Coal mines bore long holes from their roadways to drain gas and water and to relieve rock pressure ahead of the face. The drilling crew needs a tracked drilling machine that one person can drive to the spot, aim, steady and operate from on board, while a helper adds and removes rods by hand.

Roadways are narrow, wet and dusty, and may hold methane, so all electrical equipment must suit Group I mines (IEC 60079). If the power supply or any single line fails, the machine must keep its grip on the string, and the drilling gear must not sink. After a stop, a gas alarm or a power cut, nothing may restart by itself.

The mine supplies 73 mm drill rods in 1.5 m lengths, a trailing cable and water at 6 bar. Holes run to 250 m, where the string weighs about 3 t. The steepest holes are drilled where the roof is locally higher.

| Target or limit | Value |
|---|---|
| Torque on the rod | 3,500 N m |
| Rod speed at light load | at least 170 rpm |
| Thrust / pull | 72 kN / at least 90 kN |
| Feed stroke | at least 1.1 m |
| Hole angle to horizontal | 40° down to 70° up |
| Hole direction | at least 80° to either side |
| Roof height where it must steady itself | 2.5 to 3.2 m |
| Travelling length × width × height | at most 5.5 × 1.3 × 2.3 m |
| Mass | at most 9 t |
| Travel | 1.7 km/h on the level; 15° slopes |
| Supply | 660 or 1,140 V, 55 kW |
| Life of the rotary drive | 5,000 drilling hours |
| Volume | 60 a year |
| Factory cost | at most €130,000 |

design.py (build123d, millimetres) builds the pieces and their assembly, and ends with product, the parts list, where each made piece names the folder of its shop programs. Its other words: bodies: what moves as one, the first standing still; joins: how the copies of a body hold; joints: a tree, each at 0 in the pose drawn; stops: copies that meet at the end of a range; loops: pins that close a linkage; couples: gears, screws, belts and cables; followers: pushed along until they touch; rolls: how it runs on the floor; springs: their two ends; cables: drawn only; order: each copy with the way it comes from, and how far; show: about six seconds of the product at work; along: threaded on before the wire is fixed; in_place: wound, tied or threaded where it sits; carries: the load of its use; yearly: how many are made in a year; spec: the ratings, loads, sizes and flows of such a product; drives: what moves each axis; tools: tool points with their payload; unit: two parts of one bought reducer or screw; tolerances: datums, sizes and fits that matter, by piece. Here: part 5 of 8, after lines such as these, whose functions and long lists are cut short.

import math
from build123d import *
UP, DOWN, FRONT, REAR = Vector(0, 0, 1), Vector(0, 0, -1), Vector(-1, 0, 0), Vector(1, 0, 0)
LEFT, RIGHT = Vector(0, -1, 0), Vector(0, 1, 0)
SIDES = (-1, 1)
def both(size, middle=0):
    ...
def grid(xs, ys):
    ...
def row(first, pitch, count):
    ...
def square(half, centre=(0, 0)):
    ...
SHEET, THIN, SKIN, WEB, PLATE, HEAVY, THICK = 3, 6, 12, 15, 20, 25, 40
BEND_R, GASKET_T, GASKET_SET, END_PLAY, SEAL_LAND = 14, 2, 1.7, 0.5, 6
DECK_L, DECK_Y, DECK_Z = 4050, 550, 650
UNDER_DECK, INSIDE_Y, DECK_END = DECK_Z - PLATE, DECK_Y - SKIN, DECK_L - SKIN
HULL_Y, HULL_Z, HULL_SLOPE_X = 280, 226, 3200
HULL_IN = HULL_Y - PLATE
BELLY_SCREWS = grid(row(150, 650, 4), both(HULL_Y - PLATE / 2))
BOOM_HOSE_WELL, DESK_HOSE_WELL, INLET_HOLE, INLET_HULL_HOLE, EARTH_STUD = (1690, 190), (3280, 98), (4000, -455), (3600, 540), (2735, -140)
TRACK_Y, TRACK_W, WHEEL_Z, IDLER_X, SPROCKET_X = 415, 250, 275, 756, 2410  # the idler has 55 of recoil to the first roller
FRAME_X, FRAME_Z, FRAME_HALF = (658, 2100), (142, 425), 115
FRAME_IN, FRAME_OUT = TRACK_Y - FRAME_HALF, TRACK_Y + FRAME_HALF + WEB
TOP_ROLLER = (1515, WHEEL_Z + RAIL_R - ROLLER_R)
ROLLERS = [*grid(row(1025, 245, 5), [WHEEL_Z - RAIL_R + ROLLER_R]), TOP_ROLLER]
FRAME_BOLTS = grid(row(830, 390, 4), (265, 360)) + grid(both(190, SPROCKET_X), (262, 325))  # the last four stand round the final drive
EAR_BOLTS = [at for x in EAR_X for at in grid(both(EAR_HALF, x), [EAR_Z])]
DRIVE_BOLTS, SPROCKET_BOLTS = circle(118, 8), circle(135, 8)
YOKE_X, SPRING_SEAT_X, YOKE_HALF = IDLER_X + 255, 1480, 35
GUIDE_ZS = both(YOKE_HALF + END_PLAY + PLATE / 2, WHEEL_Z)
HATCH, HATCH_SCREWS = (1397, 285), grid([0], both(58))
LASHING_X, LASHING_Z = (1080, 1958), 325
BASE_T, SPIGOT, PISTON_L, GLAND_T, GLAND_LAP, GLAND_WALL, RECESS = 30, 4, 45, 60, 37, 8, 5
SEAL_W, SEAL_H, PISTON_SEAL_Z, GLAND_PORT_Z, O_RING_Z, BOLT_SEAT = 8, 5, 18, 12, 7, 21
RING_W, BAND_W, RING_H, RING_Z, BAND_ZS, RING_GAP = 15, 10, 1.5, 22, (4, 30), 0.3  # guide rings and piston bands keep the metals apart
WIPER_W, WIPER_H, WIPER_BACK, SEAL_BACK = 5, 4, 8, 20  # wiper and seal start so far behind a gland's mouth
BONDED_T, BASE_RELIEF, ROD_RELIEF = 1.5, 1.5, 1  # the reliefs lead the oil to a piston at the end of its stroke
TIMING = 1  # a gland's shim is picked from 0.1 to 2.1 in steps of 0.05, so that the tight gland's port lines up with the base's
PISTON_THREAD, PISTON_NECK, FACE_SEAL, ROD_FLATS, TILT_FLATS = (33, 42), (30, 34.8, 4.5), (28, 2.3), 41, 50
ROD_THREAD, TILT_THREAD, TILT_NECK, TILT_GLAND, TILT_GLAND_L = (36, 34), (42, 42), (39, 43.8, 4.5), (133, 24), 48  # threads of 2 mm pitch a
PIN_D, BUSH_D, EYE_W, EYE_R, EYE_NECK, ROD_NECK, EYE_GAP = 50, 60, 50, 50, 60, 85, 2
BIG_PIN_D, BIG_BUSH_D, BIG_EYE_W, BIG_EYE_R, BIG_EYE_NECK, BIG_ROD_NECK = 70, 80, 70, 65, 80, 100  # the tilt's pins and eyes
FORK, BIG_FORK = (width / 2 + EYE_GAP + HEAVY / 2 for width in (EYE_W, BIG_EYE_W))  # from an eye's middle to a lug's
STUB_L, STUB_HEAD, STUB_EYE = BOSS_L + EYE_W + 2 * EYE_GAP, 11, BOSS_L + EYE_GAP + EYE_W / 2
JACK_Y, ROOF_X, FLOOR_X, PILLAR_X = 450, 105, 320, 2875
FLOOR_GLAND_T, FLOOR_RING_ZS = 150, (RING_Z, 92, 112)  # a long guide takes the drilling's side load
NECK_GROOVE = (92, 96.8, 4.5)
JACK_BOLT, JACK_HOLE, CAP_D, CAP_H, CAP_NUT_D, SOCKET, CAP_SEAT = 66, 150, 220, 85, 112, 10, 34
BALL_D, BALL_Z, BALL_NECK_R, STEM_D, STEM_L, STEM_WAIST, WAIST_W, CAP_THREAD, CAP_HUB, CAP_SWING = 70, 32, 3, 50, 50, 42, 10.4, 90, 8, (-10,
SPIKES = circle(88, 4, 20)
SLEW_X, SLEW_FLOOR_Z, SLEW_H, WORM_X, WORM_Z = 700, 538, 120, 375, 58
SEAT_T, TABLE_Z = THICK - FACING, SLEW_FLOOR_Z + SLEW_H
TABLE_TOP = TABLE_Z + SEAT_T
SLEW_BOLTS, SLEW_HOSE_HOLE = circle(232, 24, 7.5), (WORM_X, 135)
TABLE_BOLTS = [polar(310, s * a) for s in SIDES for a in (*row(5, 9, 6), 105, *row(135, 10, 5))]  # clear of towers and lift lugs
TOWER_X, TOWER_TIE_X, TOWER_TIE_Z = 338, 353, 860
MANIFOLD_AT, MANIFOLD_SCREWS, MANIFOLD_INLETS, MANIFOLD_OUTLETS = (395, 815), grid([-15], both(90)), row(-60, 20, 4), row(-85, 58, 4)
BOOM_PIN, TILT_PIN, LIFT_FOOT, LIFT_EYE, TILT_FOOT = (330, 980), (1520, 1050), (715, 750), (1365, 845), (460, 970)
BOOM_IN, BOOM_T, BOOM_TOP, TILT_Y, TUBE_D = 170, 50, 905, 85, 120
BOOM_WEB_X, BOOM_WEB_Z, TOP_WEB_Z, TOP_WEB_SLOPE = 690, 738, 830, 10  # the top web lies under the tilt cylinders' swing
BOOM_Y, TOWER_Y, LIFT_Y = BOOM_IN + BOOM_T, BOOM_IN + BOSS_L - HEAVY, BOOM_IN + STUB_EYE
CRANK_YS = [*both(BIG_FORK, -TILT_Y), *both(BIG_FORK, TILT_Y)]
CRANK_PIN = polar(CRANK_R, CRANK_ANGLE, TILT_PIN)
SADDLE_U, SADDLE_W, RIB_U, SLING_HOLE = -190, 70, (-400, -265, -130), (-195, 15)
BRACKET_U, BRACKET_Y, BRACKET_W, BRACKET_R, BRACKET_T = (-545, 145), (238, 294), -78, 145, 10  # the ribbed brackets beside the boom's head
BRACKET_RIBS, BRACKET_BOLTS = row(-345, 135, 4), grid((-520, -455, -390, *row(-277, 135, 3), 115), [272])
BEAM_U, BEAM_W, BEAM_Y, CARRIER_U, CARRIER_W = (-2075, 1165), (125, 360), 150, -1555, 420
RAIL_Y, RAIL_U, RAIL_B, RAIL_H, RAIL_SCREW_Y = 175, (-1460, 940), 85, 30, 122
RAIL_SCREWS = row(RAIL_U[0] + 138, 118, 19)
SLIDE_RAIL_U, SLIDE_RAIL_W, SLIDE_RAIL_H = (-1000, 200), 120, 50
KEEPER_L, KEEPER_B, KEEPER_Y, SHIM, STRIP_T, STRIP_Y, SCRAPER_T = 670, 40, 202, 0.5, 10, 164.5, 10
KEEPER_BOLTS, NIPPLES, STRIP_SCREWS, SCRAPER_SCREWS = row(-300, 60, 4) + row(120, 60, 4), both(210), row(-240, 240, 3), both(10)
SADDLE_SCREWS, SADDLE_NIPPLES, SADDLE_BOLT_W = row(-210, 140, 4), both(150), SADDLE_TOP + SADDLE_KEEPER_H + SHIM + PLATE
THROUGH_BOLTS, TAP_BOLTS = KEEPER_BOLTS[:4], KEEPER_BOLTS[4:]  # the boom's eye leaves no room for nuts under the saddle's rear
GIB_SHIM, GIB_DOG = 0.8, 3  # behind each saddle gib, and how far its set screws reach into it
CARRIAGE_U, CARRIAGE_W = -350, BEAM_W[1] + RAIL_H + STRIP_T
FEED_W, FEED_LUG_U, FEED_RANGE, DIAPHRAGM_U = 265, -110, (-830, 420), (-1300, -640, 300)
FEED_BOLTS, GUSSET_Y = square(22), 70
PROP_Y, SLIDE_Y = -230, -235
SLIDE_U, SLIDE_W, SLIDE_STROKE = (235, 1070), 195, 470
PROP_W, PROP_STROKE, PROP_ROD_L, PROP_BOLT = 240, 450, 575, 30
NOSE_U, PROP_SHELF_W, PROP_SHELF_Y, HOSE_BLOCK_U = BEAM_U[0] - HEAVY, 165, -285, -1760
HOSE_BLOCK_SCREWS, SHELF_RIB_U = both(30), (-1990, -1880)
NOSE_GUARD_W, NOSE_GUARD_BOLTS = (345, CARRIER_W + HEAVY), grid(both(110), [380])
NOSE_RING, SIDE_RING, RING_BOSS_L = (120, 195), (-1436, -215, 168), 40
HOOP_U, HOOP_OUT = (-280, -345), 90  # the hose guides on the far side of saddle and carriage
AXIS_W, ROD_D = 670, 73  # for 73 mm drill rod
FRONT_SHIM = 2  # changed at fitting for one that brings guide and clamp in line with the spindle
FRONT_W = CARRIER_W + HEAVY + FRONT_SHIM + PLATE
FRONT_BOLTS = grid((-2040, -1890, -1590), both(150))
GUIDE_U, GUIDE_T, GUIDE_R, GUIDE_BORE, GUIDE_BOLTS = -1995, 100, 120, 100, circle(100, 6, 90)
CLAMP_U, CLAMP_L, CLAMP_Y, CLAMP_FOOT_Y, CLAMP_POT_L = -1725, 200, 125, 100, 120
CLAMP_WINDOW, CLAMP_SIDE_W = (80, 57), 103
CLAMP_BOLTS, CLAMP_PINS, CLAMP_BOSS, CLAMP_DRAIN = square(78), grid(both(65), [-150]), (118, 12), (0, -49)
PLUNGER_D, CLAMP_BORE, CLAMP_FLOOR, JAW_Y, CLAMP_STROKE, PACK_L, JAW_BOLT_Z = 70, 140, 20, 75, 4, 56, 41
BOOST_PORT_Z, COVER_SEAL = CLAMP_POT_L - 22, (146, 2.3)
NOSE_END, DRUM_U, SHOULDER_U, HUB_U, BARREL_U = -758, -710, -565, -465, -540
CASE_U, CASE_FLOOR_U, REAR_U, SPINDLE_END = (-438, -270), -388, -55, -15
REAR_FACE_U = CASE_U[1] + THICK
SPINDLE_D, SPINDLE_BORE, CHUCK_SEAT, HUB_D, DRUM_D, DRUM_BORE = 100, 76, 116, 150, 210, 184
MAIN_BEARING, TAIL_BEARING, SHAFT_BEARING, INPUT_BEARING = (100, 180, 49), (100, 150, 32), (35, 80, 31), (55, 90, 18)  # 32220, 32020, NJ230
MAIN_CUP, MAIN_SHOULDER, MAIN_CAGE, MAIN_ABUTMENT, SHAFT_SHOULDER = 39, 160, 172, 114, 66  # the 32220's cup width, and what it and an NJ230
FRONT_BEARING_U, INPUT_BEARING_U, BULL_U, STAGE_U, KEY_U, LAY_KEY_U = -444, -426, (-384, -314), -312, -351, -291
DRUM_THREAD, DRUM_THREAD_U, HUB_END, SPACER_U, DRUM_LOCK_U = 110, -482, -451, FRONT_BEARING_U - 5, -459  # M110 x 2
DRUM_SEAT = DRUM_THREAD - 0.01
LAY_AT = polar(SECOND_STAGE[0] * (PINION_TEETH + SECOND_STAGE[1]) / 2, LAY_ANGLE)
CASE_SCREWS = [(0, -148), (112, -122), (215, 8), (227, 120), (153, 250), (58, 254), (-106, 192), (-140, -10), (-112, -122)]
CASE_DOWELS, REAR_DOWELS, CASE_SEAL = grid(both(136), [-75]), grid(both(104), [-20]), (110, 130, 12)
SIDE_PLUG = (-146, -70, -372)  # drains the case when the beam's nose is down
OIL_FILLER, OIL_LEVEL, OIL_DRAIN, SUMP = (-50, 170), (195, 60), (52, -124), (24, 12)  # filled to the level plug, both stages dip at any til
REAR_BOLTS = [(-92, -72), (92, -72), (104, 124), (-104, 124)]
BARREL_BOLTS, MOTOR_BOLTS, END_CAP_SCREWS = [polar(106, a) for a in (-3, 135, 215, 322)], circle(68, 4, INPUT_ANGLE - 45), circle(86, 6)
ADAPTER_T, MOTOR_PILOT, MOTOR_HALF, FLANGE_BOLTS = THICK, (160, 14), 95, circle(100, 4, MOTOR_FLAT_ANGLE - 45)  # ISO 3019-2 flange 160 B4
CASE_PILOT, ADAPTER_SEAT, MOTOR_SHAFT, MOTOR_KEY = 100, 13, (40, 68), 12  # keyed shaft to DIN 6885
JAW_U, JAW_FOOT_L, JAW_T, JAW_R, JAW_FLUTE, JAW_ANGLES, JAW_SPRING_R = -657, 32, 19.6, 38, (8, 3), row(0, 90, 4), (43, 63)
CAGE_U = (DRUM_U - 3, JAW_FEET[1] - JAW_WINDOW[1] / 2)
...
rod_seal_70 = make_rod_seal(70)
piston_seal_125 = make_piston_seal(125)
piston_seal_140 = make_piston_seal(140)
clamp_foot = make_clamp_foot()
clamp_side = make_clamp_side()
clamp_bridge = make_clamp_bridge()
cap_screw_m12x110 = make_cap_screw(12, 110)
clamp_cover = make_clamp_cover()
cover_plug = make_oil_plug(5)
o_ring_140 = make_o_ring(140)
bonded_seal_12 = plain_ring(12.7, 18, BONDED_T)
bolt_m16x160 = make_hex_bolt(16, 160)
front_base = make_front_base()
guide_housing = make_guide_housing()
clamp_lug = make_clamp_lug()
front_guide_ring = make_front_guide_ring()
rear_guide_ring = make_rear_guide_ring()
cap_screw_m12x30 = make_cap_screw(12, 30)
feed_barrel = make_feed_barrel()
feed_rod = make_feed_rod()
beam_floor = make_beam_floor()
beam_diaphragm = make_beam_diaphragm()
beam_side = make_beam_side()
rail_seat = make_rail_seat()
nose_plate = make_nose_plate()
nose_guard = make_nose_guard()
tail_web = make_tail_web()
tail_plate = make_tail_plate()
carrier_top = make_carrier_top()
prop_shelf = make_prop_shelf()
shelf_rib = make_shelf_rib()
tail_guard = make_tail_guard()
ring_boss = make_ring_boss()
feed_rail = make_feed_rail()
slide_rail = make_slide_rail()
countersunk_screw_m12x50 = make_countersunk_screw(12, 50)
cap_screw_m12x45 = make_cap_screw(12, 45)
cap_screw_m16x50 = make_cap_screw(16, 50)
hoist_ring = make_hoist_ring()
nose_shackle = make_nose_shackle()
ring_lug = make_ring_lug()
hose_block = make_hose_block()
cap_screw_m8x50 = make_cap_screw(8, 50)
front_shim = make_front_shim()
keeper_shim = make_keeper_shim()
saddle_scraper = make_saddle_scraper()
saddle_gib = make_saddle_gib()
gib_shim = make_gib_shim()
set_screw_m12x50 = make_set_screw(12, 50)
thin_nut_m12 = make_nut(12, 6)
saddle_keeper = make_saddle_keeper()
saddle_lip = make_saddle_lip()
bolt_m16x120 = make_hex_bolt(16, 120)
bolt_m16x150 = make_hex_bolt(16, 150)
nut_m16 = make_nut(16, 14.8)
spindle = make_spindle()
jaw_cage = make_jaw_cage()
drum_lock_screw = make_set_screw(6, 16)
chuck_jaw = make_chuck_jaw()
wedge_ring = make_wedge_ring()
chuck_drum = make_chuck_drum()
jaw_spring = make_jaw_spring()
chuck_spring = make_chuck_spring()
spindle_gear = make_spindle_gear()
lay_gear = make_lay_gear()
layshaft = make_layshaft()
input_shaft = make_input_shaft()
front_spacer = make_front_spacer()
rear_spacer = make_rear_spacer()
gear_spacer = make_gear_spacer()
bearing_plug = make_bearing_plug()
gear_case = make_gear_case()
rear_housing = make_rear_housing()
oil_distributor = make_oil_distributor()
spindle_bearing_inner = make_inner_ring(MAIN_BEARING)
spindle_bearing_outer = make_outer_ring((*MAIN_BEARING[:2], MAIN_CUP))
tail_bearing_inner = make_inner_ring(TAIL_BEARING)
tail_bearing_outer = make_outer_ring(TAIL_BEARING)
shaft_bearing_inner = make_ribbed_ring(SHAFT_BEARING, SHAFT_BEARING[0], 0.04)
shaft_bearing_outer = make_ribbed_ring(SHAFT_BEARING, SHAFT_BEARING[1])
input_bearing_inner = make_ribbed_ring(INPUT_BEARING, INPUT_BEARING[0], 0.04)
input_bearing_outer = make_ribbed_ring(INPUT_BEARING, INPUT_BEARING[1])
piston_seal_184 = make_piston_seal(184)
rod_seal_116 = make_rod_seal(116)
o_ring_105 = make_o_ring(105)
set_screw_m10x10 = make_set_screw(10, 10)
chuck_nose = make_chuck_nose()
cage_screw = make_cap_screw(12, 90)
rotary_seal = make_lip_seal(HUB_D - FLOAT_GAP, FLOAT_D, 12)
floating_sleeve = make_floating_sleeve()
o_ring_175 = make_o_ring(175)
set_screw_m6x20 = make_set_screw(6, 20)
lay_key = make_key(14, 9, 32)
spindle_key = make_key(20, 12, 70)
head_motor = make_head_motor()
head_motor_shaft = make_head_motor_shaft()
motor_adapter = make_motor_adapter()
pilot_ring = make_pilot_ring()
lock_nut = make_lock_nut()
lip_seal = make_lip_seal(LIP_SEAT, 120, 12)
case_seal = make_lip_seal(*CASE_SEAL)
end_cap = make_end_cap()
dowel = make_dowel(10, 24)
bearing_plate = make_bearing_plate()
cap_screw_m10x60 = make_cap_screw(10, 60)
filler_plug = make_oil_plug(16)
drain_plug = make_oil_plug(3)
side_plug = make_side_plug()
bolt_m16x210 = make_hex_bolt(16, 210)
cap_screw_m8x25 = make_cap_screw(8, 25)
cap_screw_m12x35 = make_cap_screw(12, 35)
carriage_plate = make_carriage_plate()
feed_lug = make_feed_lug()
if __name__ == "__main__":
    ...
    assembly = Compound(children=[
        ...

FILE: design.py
        Pos(TIE_X, 0, TIE_Z) * tie_bar,  # Tie bar-1
        across(DESK_X - WEB / 2) * desk_frame,  # Desk frame-1
        Pos(0, 0, DESK_Z - SKIN / 2) * desk,  # Desk-1
        Pos(0, 0, (DECK_Z + GUARD_Z) / 2) * rear_guard,  # Rear guard-1
        Pos(DECK_END, 0, GUARD_RIB_Z) * guard_rib,  # Guard rib-1
        *[aim(FRONT, DECK_END, SEAT_AT[1] + y) * backrest_stay for y in STAY_Y],  # Backrest stay
        *[side(y) * inner_frame_plate for y in both(FRAME_IN - PLATE / 2)],  # Inner frame plate
        *[side(y) * outer_frame_plate for y in both(FRAME_OUT - WEB / 2)],  # Outer frame plate
        *[Pos(x, y, FRAME_Z[1] - 14) * frame_top for y in both(TRACK_Y) for x in both(310, TOP_ROLLER[0])],  # Frame top
        *[across(SPRING_SEAT_X + PLATE / 2, y, WHEEL_Z) * spring_seat for y in both(TRACK_Y)],  # Spring seat
        *[Pos(IDLER_X, y, z) * idler_guide for y in both(FRAME_IN + HEAVY / 2) for z in GUIDE_ZS],  # Idler guide
        *[Pos(IDLER_X, y, z) * idler_guide for y in both(FRAME_OUT - WEB - HEAVY / 2) for z in GUIDE_ZS],  # Idler guide
        *[side(y, x, z) * track_roller for y in both(TRACK_Y) for x, z in ROLLERS],  # Track roller
        *[side(y, x, z) * roller_shaft for y in both(TRACK_Y) for x, z in ROLLERS],  # Roller shaft
        *[outward(s, x, FRAME_OUT, z) * bolt_m16x40 for s in SIDES for x, z in ROLLERS],  # Bolt M16x40
        *[inward(s, x, HULL_Y, z) * bolt_m16x40 for s in SIDES for x, z in ROLLERS],  # Bolt M16x40
        *[side(y, IDLER_X, WHEEL_Z) * idler for y in both(TRACK_Y)],  # Idler
        *[Pos(IDLER_X, y, WHEEL_Z) * idler_yoke for y in both(TRACK_Y)],  # Idler yoke
        *[across(YOKE_X, y, WHEEL_Z) * track_tensioner for y in both(TRACK_Y)],  # Track tensioner
        *[across(SPRING_SEAT_X + PLATE, y, WHEEL_Z) * bolt_m20x40 for y in both(TRACK_Y)],  # Bolt M20x40
        *[outward(s, SPROCKET_X, FRAME_IN, WHEEL_Z) * travel_motor for s in SIDES],  # Travel motor
        *[outward(s, SPROCKET_X, FRAME_IN, WHEEL_Z) * travel_hub for s in SIDES],  # Travel hub
        *[outward(s, SPROCKET_X, FRAME_IN, WHEEL_Z) * at * bolt_m16x40 for s in SIDES for at in under(-PLATE, DRIVE_BOLTS)],  # Bolt M16x40
        *[side(y, SPROCKET_X, WHEEL_Z) * sprocket for y in both(TRACK_Y)],  # Sprocket
        *[outward(s, SPROCKET_X, FRAME_IN, WHEEL_Z) * at * bolt_m16x45 for s in SIDES for at in on(FRAME_HALF + HEAVY / 2, SPROCKET_BOLTS)],  # Bolt M16x45
        *[side(y, (IDLER_X + SPROCKET_X) / 2, WHEEL_Z) * track for y in both(TRACK_Y)],  # Track
        *[outward(s, x, FRAME_OUT, LASHING_Z) * lashing_ring for s in SIDES for x in LASHING_X],  # Lashing ring
        *[side(y, *HATCH) * tensioner_hatch for y in both(FRAME_OUT + SHEET / 2)],  # Tensioner hatch
        *[outward(s, x, FRAME_OUT + SHEET, z) * bolt_m8x16 for s in SIDES for x, z in shifted(HATCH_SCREWS, HATCH)],  # Bolt M8x16
        *[inward(s, x, HULL_IN, z) * bolt_m20x40 for s in SIDES for x, z in FRAME_BOLTS],  # Bolt M20x40
        *[outward(s, x, FRAME_IN, z) * bolt_m20x40 for s in SIDES for x, z in EAR_BOLTS],  # Bolt M20x40
        *[at * jack_barrel for at in FLOOR_JACKS],  # Jack barrel
        *[at * jack_base for at in FLOOR_JACKS],  # Jack base
        *[at * floor_jack_gland for at in FLOOR_GLANDS],  # Floor jack gland
        *[at * jack_shim for at in along(FLOOR_GLANDS + ROOF_GLANDS, -TIMING)],  # Jack shim
        *[at * o_ring_121 for at in along(FLOOR_GLANDS, -O_RING_Z)],  # O-ring 121
        *[at * guide_ring_80 for at in along(FLOOR_GLANDS, *FLOOR_RING_ZS)],  # Guide ring 80
        *[at * rod_seal_80 for at in along(FLOOR_GLANDS, FLOOR_GLAND_T - SEAL_BACK)],  # Rod seal 80
        *[at * wiper_80 for at in along(FLOOR_GLANDS, FLOOR_GLAND_T - WIPER_BACK)],  # Wiper 80
        *[at * floor_jack_piston for at in FLOOR_PISTONS],  # Floor jack piston
        *[at * piston_seal_110 for at in along(FLOOR_PISTONS, PISTON_SEAL_Z)],  # Piston seal 110
        *[at * piston_band_110 for at in along(FLOOR_PISTONS, *BAND_ZS)],  # Piston band 110
        *[at * floor_ram for at in along(FLOOR_PISTONS, ROD_Z)],  # Floor ram
        *[at * o_ring_22 for at in along(FLOOR_PISTONS, ROD_Z - FACE_SEAL[1] / 2)],  # O-ring 22
        *[at * FLIP * cap_screw_m20x50 for at in along(FLOOR_PISTONS, BOLT_SEAT)],  # Cap screw M20x50

        *[at * jack_flange for at in along(FLOOR_SEATS, PLATE / 2)],  # Jack flange
        *[at * lock_valve for at in FLOOR_VALVES],  # Lock valve
        *[at * port_elbow for at in FLOOR_ELBOWS],  # Port elbow
        *[seat * at * bolt_m16x40 for seat in FLOOR_SEATS for at in on(PLATE, square(JACK_BOLT))],  # Bolt M16x40
        *[at * roof_jack_barrel for at in ROOF_JACKS],  # Roof jack barrel
        *[at * jack_base for at in ROOF_JACKS],  # Roof jack base
        *[at * roof_jack_gland for at in ROOF_GLANDS],  # Roof jack gland
        *[at * o_ring_121 for at in along(ROOF_GLANDS, -O_RING_Z)],  # O-ring 121
        *[at * guide_ring_104 for at in along(ROOF_GLANDS, RING_Z)],  # Guide ring 104
        *[at * rod_seal_104 for at in along(ROOF_GLANDS, GLAND_T - SEAL_BACK)],  # Rod seal 104
        *[at * wiper_104 for at in along(ROOF_GLANDS, GLAND_T - WIPER_BACK)],  # Wiper 104
        *[at * roof_jack_piston for at in ROOF_PISTONS],  # Roof jack piston
        *[at * piston_seal_90 for at in along(ROOF_PISTONS, PISTON_SEAL_Z)],  # Piston seal 90
        *[at * piston_band_90 for at in along(ROOF_PISTONS, *BAND_ZS)],  # Piston band 90
        *[at * roof_ram for at in along(ROOF_PISTONS, ROD_Z)],  # Roof ram
        *[at * o_ring_22 for at in along(ROOF_PISTONS, ROD_Z - FACE_SEAL[1] / 2)],  # O-ring 22
        *[at * FLIP * cap_screw_m20x50 for at in along(ROOF_PISTONS, BOLT_SEAT)],  # Cap screw M20x50
        *[at * jack_flange for at in along(ROOF_SEATS, PLATE / 2)],  # Jack flange
        *[at * roof_jack_sleeve for at in SLEEVES],  # Roof jack sleeve
        *[at * piston_seal_110 for at in along(SLEEVES, PISTON_SEAL_Z)],  # Piston seal 110
        *[at * piston_band_110 for at in along(SLEEVES, *BAND_ZS)],  # Piston band 110
        *[at * sleeve_stop for at in SLEEVES],  # Sleeve stop
        *[at * sleeve_gland for at in COLLARS],  # Sleeve gland
        *[at * guide_ring_80 for at in along(COLLARS, RING_Z)],  # Guide ring 80
        *[at * rod_seal_80 for at in along(COLLARS, GLAND_T - SEAL_BACK)],  # Rod seal 80
        *[at * wiper_80 for at in along(COLLARS, GLAND_T - WIPER_BACK)],  # Wiper 80
        *[at * o_ring_92 for at in along(COLLARS, -NECK_GROOVE[2] / 2)],  # O-ring 92
        *[at * jack_manifold for at in ROOF_MANIFOLDS],  # Jack manifold
        *[at * lock_valve for at in ROOF_VALVES],  # Lock valve
        *[at * port_elbow for at in ROOF_ELBOWS],  # Port elbow
        *[seat * at * bolt_m16x40 for seat in ROOF_SEATS for at in on(PLATE, square(JACK_BOLT))],  # Bolt M16x40
        *[handed(s, PILLAR_X, JACK_Y, PILLAR_Z + SHEET / 2) * Rot(0, 0, 180) * pillar_lid for s in SIDES],  # Pillar lid
        *[Pos(x, jack + y, PILLAR_Z + SHEET) * cap_screw_m6x12 for jack in both(JACK_Y) for x, y in grid(CHEEK_X, LID_SCREW_Y)],  # Cap screw M6x12
        *[at * port_elbow for at in SLEEVE_ELBOWS],  # Port elbow
        *[at * jack_cap for at in CAPS],  # Jack cap
        *[at * jack_ball for at in CAPS],  # Jack ball
        *[at * cap_nut for at in CAPS],  # Cap nut
        *[at * roof_post for at in POST_FEET],  # Roof post
        *[at * across(STEM_WAIST / 2 + 20, 0, -STEM_L / 2) * set_screw_m10x20 for at in RAM_TIPS + POST_ENDS],  # Set screw M10x20
        *[cap * at * cap_spike for cap in CAPS for at in on(CAP_H, SPIKES)],  # Cap spike
        POWER * electric_motor,  # Electric motor-1
        POWER * electric_motor_shaft,  # Electric motor shaft-1
        POWER * jaw_coupling,  # Jaw coupling-1
        POWER * bell_housing,  # Bell housing-1
        *[POWER * at * bolt_m16x40 for at in under(-MOTOR_FLANGE_T, BELL_BOLTS)],  # Bolt M16x40
        POWER * Pos(0, 0, BELL_L) * main_pump,  # Main pump-1
        POWER * Pos(0, 0, BELL_L) * FLIP * pump_shaft,  # Pump shaft-1
        *[POWER * at * cap_screw_m16x40 for at in on(BELL_L + PLATE, PUMP_BOLTS)],  # Cap screw M16x40
        POWER * Pos(0, 0, BELL_L + PUMP_L) * auxiliary_pump,  # Auxiliary pump-1
        *[POWER * at * cap_screw_m10x30 for at in on(BELL_L + PUMP_L + SKIN, AUX_BOLTS)],  # Cap screw M10x30
        Pos(*STARTER_AT, DECK_Z) * starter,  # Starter-1
        *[at * bolt_m12x30 for at in on(DECK_Z + SKIN, shifted(STARTER_SCREWS, STARTER_AT))],  # Bolt M12x30
        Pos(*EARTH_STUD, DECK_Z) * earth_lug,  # Earth lug-1
        Pos(*EARTH_STUD, DECK_Z + 2.5) * bolt_m8x16,  # Bolt M8x16-5
        *[at * bolt_m20x50 for at in on(DECK_Z + 30, shifted(MOTOR_FEET, MOTOR_AT))],  # Bolt M20x50
        Pos(*TANK_AT, DECK_Z + THIN / 2) * tank_floor,  # Tank floor-1
        Pos(*TANK_AT, DECK_Z + THIN + TANK_H / 2) * tank_wall,  # Tank wall-1
        Pos(*TANK_AT, DECK_Z + THIN + TANK_H / 2) * Rot(0, 0, 180) * tank_outlet_wall,  # Tank outlet wall-1
        TANK_OUTLET * suction_boss,  # Suction boss-1
        TANK_OUTLET * Pos(0, 0, SUCTION_BOSS[1]) * suction_cock,  # Suction cock-1
        TANK_DRAIN * drain_boss,  # Drain boss-1
        TANK_DRAIN * Pos(0, 0, DRAIN_BOSS[1]) * tank_plug,  # Tank plug-1
        Pos(*TANK_AT, TANK_TOP_Z - SKIN / 2) * tank_top,  # Tank top-1
        *[at * bolt_m12x25 for at in on(DECK_Z + THIN, shifted(TANK_SCREWS, TANK_AT))],  # Bolt M12x25
        Pos(*TANK_AT, TANK_TOP_Z) * Pos(*MANHOLE, GASKET_T / 2) * tank_gasket,  # Tank gasket-1
        Pos(*TANK_AT, TANK_TOP_Z) * Pos(*MANHOLE, GASKET_SET + THIN / 2) * tank_cover,  # Tank cover-1
        *[Pos(*TANK_AT, TANK_TOP_Z) * at * bolt_m8x20 for at in on(GASKET_SET + THIN, shifted(MANHOLE_SCREWS, MANHOLE))],  # Bolt M8x20
        Pos(*TANK_AT, TANK_TOP_Z) * Pos(*TANK_PORTS[1]) * drain_pipe,  # Drain pipe-1
        *[Pos(*TANK_AT, TANK_TOP_Z) * at * tank_pipe for at in on(0, TANK_PORTS[::3])],  # Tank pipe
        Pos(*TANK_AT, TANK_TOP_Z) * Pos(*TANK_PORTS[2]) * tank_breather,  # Tank breather-1
        Pos(*VALVE_AT, VALVE_Z) * main_valve,  # Main valve-1
        *[aim(LEFT * s, VALVE_AT[0] + x, VALVE_AT[1], DECK_Z) * valve_stand for s, x in zip(SIDES, STAND_X)],  # Valve stand
        *[at * bolt_m12x25 for at in under(VALVE_Z - THIN, shifted(grid(STAND_X, STAND_SCREWS), VALVE_AT))],  # Bolt M12x25
        *[at * bolt_m12x25 for at in on(DECK_Z + THIN, shifted(grid(both(STAND_X[1] + STAND_FOOT), STAND_FEET), VALVE_AT))],  # Bolt M12x25
        Pos(*COOLER_AT, DECK_Z) * oil_cooler,  # Oil cooler-1
        *[at * bolt_m12x30 for at in on(DECK_Z + SKIN, shifted(COOLER_SCREWS, COOLER_AT))],  # Bolt M12x30
        *[Pos(TIE_X, y, TIE_Z - 15) * lamp for y in LAMP_Y],  # Lamp
        Pos(TIE_X, SENSOR_Y, TIE_Z - 15) * methane_switch,  # Methane switch-1
        Pos(*BANK_AT, DESK_Z) * valve_bank,  # Valve bank-1
        *[at * bolt_m8x20 for at in on(DESK_Z + 8, shifted(BANK_SCREWS, BANK_AT))],  # Bolt M8x20
        *[at * pilot_valve for at in on(DESK_Z, PILOT_AT)],  # Pilot valve
        *[at * Pos(0, y) * pilot_lever for at in on(DESK_Z + LEVER_Z, PILOT_AT) for y in LEVER_Y],  # Pilot lever
        *[at * bolt_m8x20 for pilot in PILOT_AT for at in on(DESK_Z + 8, shifted(PILOT_SCREWS, pilot))],  # Bolt M8x20
        Pos(*FILTER_AT, DESK_Z) * return_filter,  # Return filter-1
        *[at * bolt_m8x20 for at in on(DESK_Z + 8, shifted(FILTER_SCREWS, FILTER_AT))],  # Bolt M8x20
        *[at * stop_button for at in (Pos(*DESK_STOP, DESK_Z), Pos(*FRONT_STOP, DECK_Z))],  # Stop button
        Pos(*DESK_START, DESK_Z) * start_button,  # Start button-1
        DUMP_VALVE * clamp_dump_valve,  # Clamp dump valve-1
        *[DUMP_VALVE * at * cap_screw_m8x25 for at in on(SKIN, DUMP_SCREWS)],  # Cap screw M8x25
        PANEL * Pos(0, 0, -THIN / 2) * gauge_panel,  # Gauge panel-1
        *[side(y, PILLAR_FRONT) * panel_cheek for y in both(PANEL_HALF - WEB / 2)],  # Panel cheek
        Pos(PILLAR_FRONT, 0, HOOD_Z + PLATE / 2) * Rot(0, 0, 90) * panel_hood,  # Panel hood-1
        *[PANEL * Pos(y, z) * pressure_gauge for y, z in GAUGES],  # Pressure gauge
        *[PANEL * Pos(y, z) * at * cap_screw_m4x8 for y, z in GAUGES for at in on(3, GAUGE_SCREWS)],  # Cap screw M4x8
        *[PANEL * at * bolt_m8x20 for at in under(-THIN, PANEL_SCREWS)],  # Bolt M8x20
        RELAY_BOX * relay_box,  # Relay box-1
        *[RELAY_BOX * at * cap_screw_m6x20 for at in on(BOX_FLOOR, BOX_SCREWS)],  # Cap screw M6x20
        *[RELAY_BOX * at * board_spacer for at in on(BOX_FLOOR, BOARD_SCREWS)],  # Board spacer
        RELAY_BOX * Pos(0, 0, BOX_FLOOR + SPACER_L) * stop_relay_board,  # Stop relay board-1
        *[RELAY_BOX * at * cap_screw_m3x12 for at in on(BOX_FLOOR + SPACER_L + BOARD_SIZE[2], BOARD_SCREWS)],  # Cap screw M3x12
        *[RELAY_BOX * aim(LEFT, x, -BOX_SIZE[1] / 2, BOX_GLAND_Z) * cable_gland for x in BOX_GLANDS],  # Cable gland
        RELAY_BOX * Pos(0, 0, BOX_SIZE[2] + GASKET_T / 2) * relay_box_gasket,  # Relay box gasket-1
        RELAY_BOX * Pos(0, 0, BOX_SIZE[2] + GASKET_SET + SHEET / 2) * relay_box_lid,  # Relay box lid-1
        *[RELAY_BOX * at * lid_bung for at in on(BOX_SIZE[2] + GASKET_SET + SHEET, BOX_SCREWS)],  # Lid bung
        *[RELAY_BOX * at * cap_screw_m4x12 for at in on(BOX_SIZE[2] + GASKET_SET + SHEET, BOX_LID_SCREWS)],  # Cap screw M4x12
        aim(FRONT, DECK_END, *SUPPLY_AT) * supply_socket,  # Supply socket-1
        aim(FRONT, DECK_END, *INLET_AT) * water_inlet,  # Water inlet-1
        across(DECK_END + THIN, *INLET_AT) * back_nut,  # Back nut-1
        *[across(DECK_END + THIN, *at) * bolt_m10x20 for at in shifted(SUPPLY_BOLTS, SUPPLY_AT)],  # Bolt M10x20
        *[side(y) * console_cover for y in both(DECK_Y - SHEET / 2)],  # Console cover
        *[outward(s, x, DECK_Y, z) * cap_screw_m6x12 for s in SIDES for x, z in grid(COVER_SCREW_X, COVER_SCREW_Z)],  # Cap screw M6x12
        Pos(*SEAT_AT, DECK_Z + SKIN / 2) * seat_foot,  # Seat foot-1
        Pos(*SEAT_AT, DECK_Z + SKIN) * seat_post,  # Seat post-1
        *[Pos(*SEAT_AT, DECK_Z + SKIN) * Rot(0, 0, a) * side(0) * seat_gusset for a in row(0, 90, 4)],  # Seat gusset
        *[Pos(*SEAT_AT, SEAT_Z - THIN) * FLIP * Rot(0, 0, a) * side(0) * seat_gusset for a in row(0, 90, 4)],  # Seat gusset
        Pos(*SEAT_AT, SEAT_Z - THIN / 2) * seat_pan,  # Seat pan-1
        Pos(*SEAT_AT, SEAT_Z) * seat_cushion,  # Seat cushion-1
        *[at * bolt_m8x20 for at in under(SEAT_Z - THIN, shifted(CUSHION_SCREWS, SEAT_AT))],  # Bolt M8x20
        *[at * bolt_m12x30 for at in on(DECK_Z + SKIN, square(SEAT_BOLT, SEAT_AT))],  # Bolt M12x30
        aim(FRONT, DECK_END - STAY_T - THIN / 2, SEAT_AT[1]) * backrest,  # Backrest-1
        *[aim(FRONT, DECK_END - STAY_T, SEAT_AT[1]) * at * bolt_m8x20 for at in on(THIN, [*grid(STAY_Y, STAY_Z), KNOB_AT])],  # Bolt M8x20
        aim(FRONT, DECK_END - STAY_T, SEAT_AT[1]) * aim(DOWN, *KNOB_AT) * grab_knob,  # Grab knob-1
        Pos(SLEW_X, 0, SLEW_FLOOR_Z) * slew_housing,  # Slew housing-1
        Pos(SLEW_X, 0, SLEW_FLOOR_Z) * slew_ring,  # Slew ring-1
        side(0, SLEW_X + WORM_X, SLEW_FLOOR_Z + WORM_Z) * slew_worm,  # Slew worm-1
        *[Pos(SLEW_X, 0) * at * bolt_m20x70 for at in under(SLEW_FLOOR_Z - SEAT_T, SLEW_BOLTS)],  # Bolt M20x70
        Pos(0, 0, HULL_Z - THIN / 2) * belly_guard,  # Belly guard-1
        *[at * cap_screw_m10x25 for at in under(HULL_Z - THIN, BELLY_SCREWS)],  # Cap screw M10x25
        Pos(SLEW_X, 0, TABLE_TOP - THICK / 2) * turntable,  # Turntable-1
        *[side(y) * tower for y in both(TOWER_Y + HEAVY / 2)],  # Tower
        *[side(y) * lift_lug for y in both(LIFT_Y + FORK)],  # Lift lug
        across(TOWER_TIE_X) * tower_tie,  # Tower tie-1
        MANIFOLD * boom_manifold,  # Boom manifold-1
        *[MANIFOLD * at * cap_screw_m8x65 for at in on(50, MANIFOLD_SCREWS)],  # Cap screw M8x65
        *[Pos(SLEW_X, 0) * at * cap_screw_m20x70 for at in on(TABLE_TOP, TABLE_BOLTS)],  # Cap screw M20x70
        *[at * stub_boss for at in STUBS],  # Stub boss
        *[at * stub_pin for at in STUBS],  # Stub pin
        *[at * bolt_m16x160 for at in along(STUBS, STUB_L + STUB_HEAD)],  # Bolt M16x160
        side(0, *BOOM_PIN) * boom_pin,  # Boom pin-1
        *[side(0, *at) * tilt_pin for at in (TILT_PIN, TILT_FOOT)],  # Tilt pin
        side(0, *CRANK_PIN) * crank_pin,  # Crank pin-1
        *[side(y, *LIFT_FOOT) * lift_pin for y in both(LIFT_Y)],  # Lift pin
        *[at * pin_washer for at in along(PIN_ENDS, THIN / 2)],  # Pin washer
        *[at * tilt_washer for at in along(TILT_PIN_ENDS, THIN / 2)],  # Tilt washer
        *[at * bolt_m16x30 for at in along(PIN_ENDS + TILT_PIN_ENDS, THIN)],  # Bolt M16x30
        BOOM_TUBE * boom_tube,  # Boom tube-1
        *[side(y) * tilt_anchor for y in CRANK_YS],  # Tilt anchor
        *[side(y) * boom_side for y in both(BOOM_Y - BOOM_T / 2)],  # Boom side
        Pos(BOOM_WEB_X, 0, BOOM_WEB_Z) * boom_web,  # Boom web-1
        Pos(BOOM_WEB_X, 0, TOP_WEB_Z) * Rot(0, TOP_WEB_SLOPE, 0) * boom_top_web,  # Boom top web-1
        *[outward(s, BOOM_PIN[0], TOWER_Y - END_PLAY - EYE_W, BOOM_PIN[1]) * pin_bush for s in SIDES],  # Pin bush
        BOOM_TUBE * TUBE_NIPPLE * grease_nipple,  # Grease nipple-1
        SADDLE_TUBE * saddle_tube,  # Saddle tube-1
        *[BEAM * side(y) * saddle_crank for y in CRANK_YS],  # Saddle crank
        BEAM * Pos(SADDLE_U, 0, SADDLE_W + THICK / 2) * saddle_plate,  # Saddle plate-1
        *[BEAM * aim(REAR * s, u, s * (CRANK_YS[-1] + HEAVY / 2), SADDLE_W) * saddle_rib for s in SIDES for u in RIB_U],  # Saddle rib
        *[BEAM * side(y) * bracket_cheek for y in both(BRACKET_Y[0] + BRACKET_T / 2)],  # Bracket cheek
        *[BEAM * Pos(0, s * sum(BRACKET_Y) / 2, SADDLE_W - SKIN / 2) * Rot(90 - 90 * s, 0, 0) * bracket_flange for s in SIDES],  # Bracket flange
        *[BEAM * aim(REAR * s, u, s * (BRACKET_Y[0] + BRACKET_T)) * bracket_rib for s in SIDES for u in BRACKET_RIBS],  # Bracket rib
        *[BEAM * aim(DOWN, u, s * y, SADDLE_W - SKIN) * bracket_bolt for s in SIDES for u, y in BRACKET_BOLTS],  # Bracket bolt
        BEAM * outward(1, HOOP_U[0], BRACKET_Y[1], SADDLE_W + THICK / 2) * Rot(0, 0, 90) * hose_guide,  # Hose guide-1
        *[outward(s, TILT_PIN[0], BOOM_IN - END_PLAY - BIG_EYE_W, TILT_PIN[1]) * tilt_bush for s in SIDES],  # Tilt bush
        SADDLE_TUBE * TUBE_NIPPLE * grease_nipple,  # Grease nipple-2
        *[at * wear_strip for at in SADDLE_STRIPS],  # Wear strip
        *[strip * Pos(u, 0, STRIP_T - 2) * countersunk_screw_m6x20 for strip in SADDLE_STRIPS for u in STRIP_SCREWS],  # Countersunk screw M6x20
        *[at * lift_barrel for at in LIFTS],  # Lift barrel
        *[at * slide_barrel for at in SLIDES],  # Slide barrel
        *[at * boom_cylinder_base for at in RAMS],  # Boom cylinder base
        *[at * boom_cylinder_gland for at in RAM_GLANDS],  # Boom cylinder gland
        *[at * boom_cylinder_shim for at in along(RAM_GLANDS, -TIMING)],  # Boom cylinder shim
        *[at * o_ring_111 for at in along(RAM_GLANDS, -O_RING_Z)],  # O-ring 111
        *[at * boom_cylinder_piston for at in RAM_PISTONS],  # Boom cylinder piston
        *[at * piston_seal_100 for at in along(RAM_PISTONS, PISTON_SEAL_Z)],  # Piston seal 100
        *[at * piston_band_100 for at in along(RAM_PISTONS, *BAND_ZS)],  # Piston band 100
        *[at * lift_rod for at in along(LIFT_PISTONS, ROD_Z)],  # Lift rod
        *[at * slide_rod for at in along(SLIDE_PISTONS, ROD_Z)],  # Slide rod
        *[at * cylinder_eye for at in FOOT_EYES],  # Cylinder eye
        *[at * rod_eye for at in ROD_EYES],  # Rod eye
        *[at * pin_bush for at in along(FOOT_EYES + ROD_EYES, -EYE_W / 2)],  # Pin bush
        *[at * EYE_NIPPLE * grease_nipple for at in FOOT_EYES + ROD_EYES],  # Grease nipple
        *[at * prop_barrel for at in PROPS],  # Prop barrel
        *[at * beam_cylinder_base for at in PROPS],  # Beam cylinder base
        *[at * beam_cylinder_gland for at in PROP_GLANDS],  # Beam cylinder gland
        *[at * beam_cylinder_shim for at in along(PROP_GLANDS, -TIMING)],  # Beam cylinder shim
        *[at * o_ring_91 for at in along(PROP_GLANDS, -O_RING_Z)],  # O-ring 91
        *[at * beam_cylinder_piston for at in PROP_PISTONS],  # Beam cylinder piston
        *[at * piston_seal_80 for at in along(PROP_PISTONS, PISTON_SEAL_Z)],  # Piston seal 80
        *[at * piston_band_80 for at in along(PROP_PISTONS, *BAND_ZS)],  # Piston band 80
        *[at * prop_rod for at in along(PROP_PISTONS, ROD_Z)],  # Prop rod
        *[at * guide_ring_50 for at in along(RAM_GLANDS + PROP_GLANDS, RING_Z)],  # Guide ring 50
        *[at * rod_seal_50 for at in along(RAM_GLANDS + PROP_GLANDS, GLAND_T - SEAL_BACK)],  # Rod seal 50
        *[at * wiper_50 for at in along(RAM_GLANDS + PROP_GLANDS, GLAND_T - WIPER_BACK)],  # Wiper 50
        *[at * o_ring_30 for at in along(RAM_PISTONS, ROD_Z - PISTON_NECK[2] / 2)],  # O-ring 30

        *[at * o_ring_22 for at in along(PROP_PISTONS, ROD_Z - FACE_SEAL[1] / 2)],  # O-ring 22
        *[at * FLIP * cap_screw_m20x50 for at in along(PROP_PISTONS, BOLT_SEAT)],  # Cap screw M20x50
        *[at * tilt_barrel for at in TILTS],  # Tilt barrel
        *[at * tilt_base for at in TILTS],  # Tilt base
        *[at * tilt_gland for at in TILT_GLANDS],  # Tilt gland
        *[at * tilt_shim for at in along(TILT_GLANDS, -TIMING)],  # Tilt shim
        *[at * o_ring_120 for at in along(TILT_GLANDS, O_RING_Z - TILT_GLAND_L)],  # O-ring 120
        *[at * back_up_ring for at in along(TILT_GLANDS, O_RING_Z - TILT_GLAND_L + 2)],  # Back-up ring
        *[at * guide_ring_56 for at in along(TILT_GLANDS, RING_Z)],  # Guide ring 56
        *[at * rod_seal_56 for at in along(TILT_GLANDS, GLAND_T - SEAL_BACK)],  # Rod seal 56
        *[at * wiper_56 for at in along(TILT_GLANDS, GLAND_T - WIPER_BACK)],  # Wiper 56
        *[at * tilt_piston for at in TILT_PISTONS],  # Tilt piston
        *[at * piston_seal_125 for at in along(TILT_PISTONS, PISTON_SEAL_Z)],  # Piston seal 125
        *[at * piston_band_125 for at in along(TILT_PISTONS, *BAND_ZS)],  # Piston band 125
        *[at * tilt_rod for at in along(TILT_PISTONS, ROD_Z)],  # Tilt rod
        *[at * o_ring_39 for at in along(TILT_PISTONS, ROD_Z - TILT_NECK[2] / 2)],  # O-ring 39
        *[at * tilt_foot_eye for at in TILT_FOOT_EYES],  # Tilt foot eye
        *[at * tilt_rod_eye for at in TILT_ROD_EYES],  # Tilt rod eye
        *[at * tilt_bush for at in along(TILT_FOOT_EYES + TILT_ROD_EYES, -BIG_EYE_W / 2)],  # Tilt bush
        *[at * BIG_EYE_NIPPLE * grease_nipple for at in TILT_FOOT_EYES + TILT_ROD_EYES],  # Grease nipple
        *[at * lock_valve for at in LIFT_VALVES + PROP_VALVES],  # Lock valve
        *[at * port_valve for at in TILT_VALVES + TILT_ROD_VALVES + SLIDE_VALVES + SLIDE_ROD_VALVES],  # Port valve
        *[at * port_elbow for at in LIFT_ELBOWS + PROP_ELBOWS],  # Port elbow
        *[at * clamp_cylinder for at in CLAMP_POTS],  # Clamp cylinder
        *[at * rod_seal_70 for at in along(CLAMP_POTS, SEAL_LAND)],  # Rod seal 70
        *[at * clamp_piston for at in CLAMP_POTS],  # Clamp piston
        *[at * piston_seal_140 for at in along(CLAMP_POTS, CLAMP_POT_L - PACK_L - 2 * SEAL_W)],  # Piston seal 140
        *[at * clamp_jaw for at in CLAMP_JAWS],  # Clamp jaw
        *[jaw * at * jaw_gripper for jaw in CLAMP_JAWS for at in GRIPPERS],  # Jaw gripper
        HEAD * Pos(0, 0, CLAMP_U) * clamp_foot,  # Clamp foot-1
        *[BEAM * side(y, CLAMP_U, AXIS_W) * clamp_side for y in both((CLAMP_Y + CLAMP_WINDOW[0]) / 2)],  # Clamp side
        HEAD * Pos(0, 0, CLAMP_U) * clamp_bridge,  # Clamp bridge-1
        *[at * cap_screw_m12x110 for at in along(CLAMP_POTS, JAW_BOLT_Z)],  # Cap screw M12x110
        *[at * bonded_seal_12 for at in along(CLAMP_POTS, JAW_BOLT_Z - BONDED_T)],  # Bonded seal 12
        *[at * o_ring_140 for at in along(CLAMP_POTS, CLAMP_POT_L - COVER_SEAL[1] / 2)],  # O-ring 140
        *[at * disc_spring_pack for at in along(CLAMP_POTS, CLAMP_POT_L - PACK_L)],  # Disc spring pack
        *[at * clamp_cover for at in CLAMP_COVERS],  # Clamp cover
        *[at * Pos(*CLAMP_DRAIN, PLATE + CLAMP_BOSS[1]) * cover_plug for at in CLAMP_COVERS],  # Cover plug
        *[pot * at * bolt_m16x160 for pot in CLAMP_POTS for at in on(CLAMP_POT_L + PLATE, CLAMP_BOLTS)],  # Bolt M16x160
        *[at * port_elbow for at in CLAMP_PORTS + BOOST_PORTS[:1]],  # Port elbow
        BOOST_PORTS[1] * port_tee,  # Port tee-1
        BEAM * Pos(0, 0, FRONT_W - PLATE / 2) * front_base,  # Front base-1
        HEAD * Pos(0, 0, GUIDE_U) * guide_housing,  # Guide housing-1
        *[BEAM * side(y, CLAMP_U, AXIS_W) * clamp_lug for y in both(CLAMP_FOOT_Y + HEAVY / 2)],  # Clamp lug
        GUIDE_FACES[0] * front_guide_ring,  # Front guide ring-1
        GUIDE_FACES[1] * rear_guide_ring,  # Rear guide ring-1
        *[face * at * cap_screw_m12x30 for face in GUIDE_FACES for at in on(SKIN, GUIDE_BOLTS)],  # Cap screw M12x30
        GUIDE_PORT * port_elbow,  # Port elbow-17
        *[BEAM * outward(s, CLAMP_U + u, CLAMP_FOOT_Y + HEAVY, AXIS_W + w) * bolt_m20x50 for s in SIDES for u, w in CLAMP_PINS],  # Bolt M20x50
        BEAM * Pos(0, 0, BEAM_W[0] + SKIN / 2) * beam_floor,  # Beam floor-1
        *[BEAM * across(u) * beam_diaphragm for u in DIAPHRAGM_U],  # Beam diaphragm
        *[BEAM * side(y) * beam_side for y in both(BEAM_Y - WEB / 2)],  # Beam side
        *[BEAM * handed(s, sum(RAIL_U) / 2, RAIL_SCREW_Y, BEAM_W[1]) * rail_seat for s in SIDES],  # Rail seat
        BEAM * across(NOSE_U + HEAVY / 2) * nose_plate,  # Nose plate-1
        BEAM * Pos(0, 0, SLIDE_W + 22) * tail_web,  # Tail web-1
        BEAM * across(BEAM_U[1] + SKIN / 2) * tail_plate,  # Tail plate-1
        BEAM * Pos(0, 0, CARRIER_W + HEAVY / 2) * carrier_top,  # Carrier top-1
        BEAM * Pos(0, 0, PROP_SHELF_W) * prop_shelf,  # Prop shelf-1
        *[BEAM * across(u) * shelf_rib for u in SHELF_RIB_U],  # Shelf rib
        BEAM * side(SLIDE_Y - EYE_W / 2 - EYE_GAP - SKIN / 2) * tail_guard,  # Tail guard-1
        NOSE_SHACKLE * ring_boss,  # Ring boss-1
        BEAM * Pos(*SIDE_RING) * Pos(0, 0, PLATE / 2) * ring_lug,  # Ring lug-1
        BEAM * across(BEAM_U[0], 0, FEED_W) * feed_barrel,  # Feed barrel-1
        BEAM * across(BEAM_U[0], 0, FEED_W) * feed_rod,  # Feed rod-1
        *[BEAM * handed(s, sum(RAIL_U) / 2, RAIL_SCREW_Y, BEAM_W[1]) * feed_rail for s in SIDES],  # Feed rail
        *[BEAM * at * countersunk_screw_m12x50 for at in on(BEAM_W[1] + RAIL_H, grid(RAIL_SCREWS, both(RAIL_SCREW_Y)))],  # Countersunk screw M12x50
        *[BEAM * outward(s, sum(SLIDE_RAIL_U) / 2, BEAM_Y, 0) * slide_rail for s in SIDES],  # Slide rail
        *[BEAM * aim(FRONT, NOSE_U, y, w) * cap_screw_m12x45 for y, w in square(PROP_BOLT, (PROP_Y, PROP_W))],  # Cap screw M12x45
        *[BEAM * aim(FRONT, NOSE_U, y, FEED_W + w) * cap_screw_m16x50 for y, w in FEED_BOLTS],  # Cap screw M16x50
        PROP_PISTONS[0] * Pos(0, 0, ROD_Z + PROP_ROD_L - SOCKET) * prop_shoe,  # Prop shoe-1
        PROP_PISTONS[0] * Pos(0, 0, ROD_Z + PROP_ROD_L - SOCKET + CAP_SEAT) * cap_screw_m20x50,  # Cap screw M20x50-10
        NOSE_SHACKLE * nose_shackle,  # Nose shackle-1
        HOIST_RING * hoist_ring,  # Hoist ring-1
        HOSE_BLOCK * hose_block,  # Hose block-1
        *[HOSE_BLOCK * Pos(u, 0, 36) * cap_screw_m8x50 for u in HOSE_BLOCK_SCREWS],  # Cap screw M8x50
        BEAM * Pos(0, 0, FRONT_W - PLATE - FRONT_SHIM / 2) * front_shim,  # Front shim-1
        *[BEAM * at * bolt_m16x45 for at in on(FRONT_W, FRONT_BOLTS)],  # Bolt M16x45
        BEAM * across(NOSE_U - PLATE / 2) * nose_guard,  # Nose guard-1
        *[BEAM * aim(FRONT, NOSE_U - PLATE, y, w) * bolt_m16x45 for y, w in NOSE_GUARD_BOLTS],  # Bolt M16x45
        *[at * saddle_keeper for at in SADDLE_KEEPERS],  # Saddle keeper
        *[at * across(u) * saddle_scraper for at in SADDLE_KEEPERS for u in both((KEEPER_L + SCRAPER_T) / 2)],  # Saddle scraper
        *[at * saddle_gib for at in SADDLE_KEEPERS],  # Saddle gib
        *[at * side((KEEPER_B + GIB_SHIM) / 2) * gib_shim for at in SADDLE_KEEPERS],  # Gib shim
        *[at * side(GIB_SCREW_Y + GIB_DOG, u) * set_screw_m12x50 for at in SADDLE_KEEPERS for u in SADDLE_SCREWS],  # Set screw M12x50
        *[at * side(-KEEPER_B / 2, u) * thin_nut_m12 for at in SADDLE_KEEPERS for u in SADDLE_SCREWS],  # Thin nut M12
        *[at * aim(REAR * s, s * (KEEPER_L / 2 + SCRAPER_T), 0, z) * cap_screw_m6x20 for at in SADDLE_KEEPERS for s in SIDES for z in SCRAPER_SCREWS],  # Cap screw M6x20
        *[at * side(-KEEPER_B / 2, u) * grease_nipple for at in SADDLE_KEEPERS for u in SADDLE_NIPPLES],  # Grease nipple
        *[at * keeper_shim for at in along(SADDLE_LIPS, -SHIM / 2)],  # Keeper shim
        *[at * saddle_lip for at in along(SADDLE_LIPS, PLATE / 2)],  # Saddle lip
        *[at * LIP_STRIP * wear_strip for at in SADDLE_LIPS],  # Wear strip
        *[at * LIP_STRIP * Pos(u, 0, STRIP_T - 2) * countersunk_screw_m6x20 for at in SADDLE_LIPS for u in STRIP_SCREWS],  # Countersunk screw M6x20
        *[BEAM * Pos(SADDLE_U + u, y, SADDLE_BOLT_W) * bolt_m16x120 for y in both(KEEPER_Y) for u in TAP_BOLTS],  # Bolt M16x120
        *[BEAM * Pos(SADDLE_U + u, y, SADDLE_BOLT_W) * bolt_m16x150 for y in both(KEEPER_Y) for u in THROUGH_BOLTS],  # Bolt M16x150
        *[BEAM * aim(DOWN, SADDLE_U + u, y, SADDLE_W) * nut_m16 for y in both(KEEPER_Y) for u in THROUGH_BOLTS],  # Nut M16
        HEAD * wedge_ring,  # Wedge ring-1
        HEAD * Pos(0, 0, WEDGE_SEAL_U) * piston_seal_184,  # Piston seal 184-1
        HEAD * Pos(0, 0, WEDGE_SEAL_U) * rod_seal_116,  # Rod seal 116-1
        HEAD * chuck_drum,  # Chuck drum-1
        HEAD * Pos(0, 0, DRUM_SEAL_U) * o_ring_105,  # O-ring 105-1
        HEAD * spindle,  # Spindle-1
        HEAD * radial(180, DRUM_SEAT / 2 + 16, DRUM_LOCK_U) * drum_lock_screw,  # Drum lock screw-1
        HEAD * jaw_cage,  # Jaw cage-1
        *[HEAD * at * cage_screw for at in under(CAGE_U[0], CAGE_SCREWS)],  # Cage screw
        *[HEAD * radial(a, JAW_SPRING_R[0], JAW_U) * jaw_spring for a in JAW_ANGLES],  # Jaw spring
        *[HEAD * Rot(0, 0, a - 90) * Rot(0, -90, 0) * chuck_jaw for a in JAW_ANGLES],  # Chuck jaw
        HEAD * Pos(OIL_WAY_R, 0, HUB_END) * set_screw_m10x10,  # Set screw M10x10-1
        *[HEAD * at * chuck_spring for at in on(DRUM_U, RETURN_SPRINGS)],  # Chuck spring
        HEAD * chuck_nose,  # Chuck nose-1
        *[HEAD * at * grease_nipple for at in ramp_nipples()],  # Grease nipple
        HEAD * Pos(0, 0, SPACER_U) * front_spacer,  # Front spacer-1
        HEAD * oil_distributor,  # Oil distributor-1
        *[HEAD * Pos(0, 0, u) * rotary_seal for u in HUB_SEAL_U],  # Rotary seal
        HEAD * floating_sleeve,  # Floating sleeve-1
        *[HEAD * Pos(0, 0, u) * o_ring_175 for u in FLOAT_SEALS],  # O-ring 175
        HEAD * side(-FLOAT_D / 2 - 14, 0, FLOAT_PEG_U) * set_screw_m6x20,  # Set screw M6x20-1
        LEAK_PORT * port_elbow,  # Port elbow-18
        LAYSHAFT * layshaft,  # Layshaft-1
        LAYSHAFT * radial(0, 17, LAY_KEY_U) * lay_key,  # Lay key-1
        LAYSHAFT * lay_gear,  # Lay gear-1
        HEAD * Pos(0, 0, REAR_U) * end_cap,  # End cap-1
        HEAD * Pos(0, 0, REAR_U) * END_CAP_NIPPLE * grease_nipple,  # Grease nipple-21
        HEAD * Pos(0, 0, REAR_U + LIP_SEAL_Z) * lip_seal,  # Lip seal-1
        HEAD * gear_case,  # Gear case-1
        HEAD * Pos(0, 0, FRONT_BEARING_U) * spindle_bearing_inner,  # Spindle bearing inner-1
        HEAD * Pos(0, 0, FRONT_BEARING_U + MAIN_BEARING[2] - MAIN_CUP) * spindle_bearing_outer,  # Spindle bearing outer-1
        LAYSHAFT * Pos(0, 0, CASE_FLOOR_U) * FLIP * shaft_bearing_inner,  # Shaft bearing inner-1
        LAYSHAFT * Pos(0, 0, CASE_FLOOR_U) * FLIP * shaft_bearing_outer,  # Shaft bearing outer-1
        HEAD * Pos(*LAY_AT, CASE_U[0]) * bearing_plug,  # Bearing plug-1
        *[HEAD * at * cap_screw_m16x110 for at in under(BARREL_U + 17, BARREL_BOLTS)],  # Cap screw M16x110
        *[HEAD * radial(a, SPINDLE_D / 2 - 6, KEY_U) * spindle_key for a in (0, 180)],  # Spindle key
        HEAD * spindle_gear,  # Spindle gear-1
        HEAD * Pos(0, 0, FRONT_BEARING_U + MAIN_BEARING[2]) * gear_spacer,  # Gear spacer-1
        HEAD * Pos(0, 0, BULL_U[1]) * rear_spacer,  # Rear spacer-1
        INPUT * input_shaft,  # Input shaft-1
        INPUT * Pos(0, 0, INPUT_BEARING_U + INPUT_BEARING[2]) * FLIP * input_bearing_inner,  # Input bearing inner-1
        INPUT * Pos(0, 0, INPUT_BEARING_U + INPUT_BEARING[2]) * FLIP * input_bearing_outer,  # Input bearing outer-1
        *[at * Pos(0, 0, CASE_U[1]) * shaft_bearing_inner for at in (LAYSHAFT, INPUT)],  # Shaft bearing inner
        *[at * Pos(0, 0, CASE_U[1]) * shaft_bearing_outer for at in (LAYSHAFT, INPUT)],  # Shaft bearing outer
        *[HEAD * at * dowel for at in on(CASE_U[1] - 12, CASE_DOWELS)],  # Dowel
        HEAD * Pos(0, 0, CASE_U[1]) * bearing_plate,  # Bearing plate-1
        *[HEAD * at * cap_screw_m10x60 for at in on(REAR_FACE_U, CASE_SCREWS)],  # Cap screw M10x60
        HEAD * Pos(0, 0, CASE_U[1]) * case_seal,  # Case seal-1
        HEAD * aim(DOWN, *OIL_FILLER, CASE_U[0]) * filler_plug,  # Filler plug-1
        *[HEAD * at * drain_plug for at in on(REAR_FACE_U, (OIL_DRAIN, OIL_LEVEL))],  # Drain plug
        HEAD * aim(FRONT, *SIDE_PLUG) * side_plug,  # Side plug-1
        *[HEAD * at * dowel for at in on(REAR_FACE_U - 12, REAR_DOWELS)],  # Dowel
        *[HEAD * at * dowel for at in on(CAGE_U[1] - 12, CAGE_DOWELS)],  # Dowel
        HEAD * rear_housing,  # Rear housing-1
        *[HEAD * at * bolt_m16x210 for at in on(REAR_U, REAR_BOLTS)],  # Bolt M16x210
        HEAD * Pos(0, 0, REAR_U - TAIL_BEARING[2]) * tail_bearing_inner,  # Tail bearing inner-1
        HEAD * Pos(0, 0, REAR_U - TAIL_BEARING[2]) * tail_bearing_outer,  # Tail bearing outer-1
        HEAD * Pos(0, 0, REAR_U) * lock_nut,  # Lock nut-1
        *[HEAD * at * cap_screw_m8x25 for at in on(REAR_U + SKIN, END_CAP_SCREWS)],  # Cap screw M8x25
        HEAD_MOTOR * head_motor,  # Head motor-1
        INPUT * Pos(0, 0, CASE_U[0] - ADAPTER_T) * head_motor_shaft,  # Head motor shaft-1
        HEAD_MOTOR * motor_adapter,  # Motor adapter-1
        HEAD_MOTOR * Pos(0, 0, MOTOR_PILOT[1] - 1) * pilot_ring,  # Pilot ring-1
        *[HEAD_MOTOR * at * cap_screw_m12x35 for at in under(ADAPTER_T - ADAPTER_SEAT, MOTOR_BOLTS)],  # Cap screw M12x35
        *[HEAD_MOTOR * at * cap_screw_m16x50 for at in under(-PLATE, FLANGE_BOLTS)],  # Cap screw M16x50
        BEAM * Pos(CARRIAGE_U, 0, CARRIAGE_W + HEAVY / 2) * carriage_plate,  # Carriage plate-1
        BEAM * across(FEED_LUG_U + HEAVY / 2) * feed_lug,  # Feed lug-1
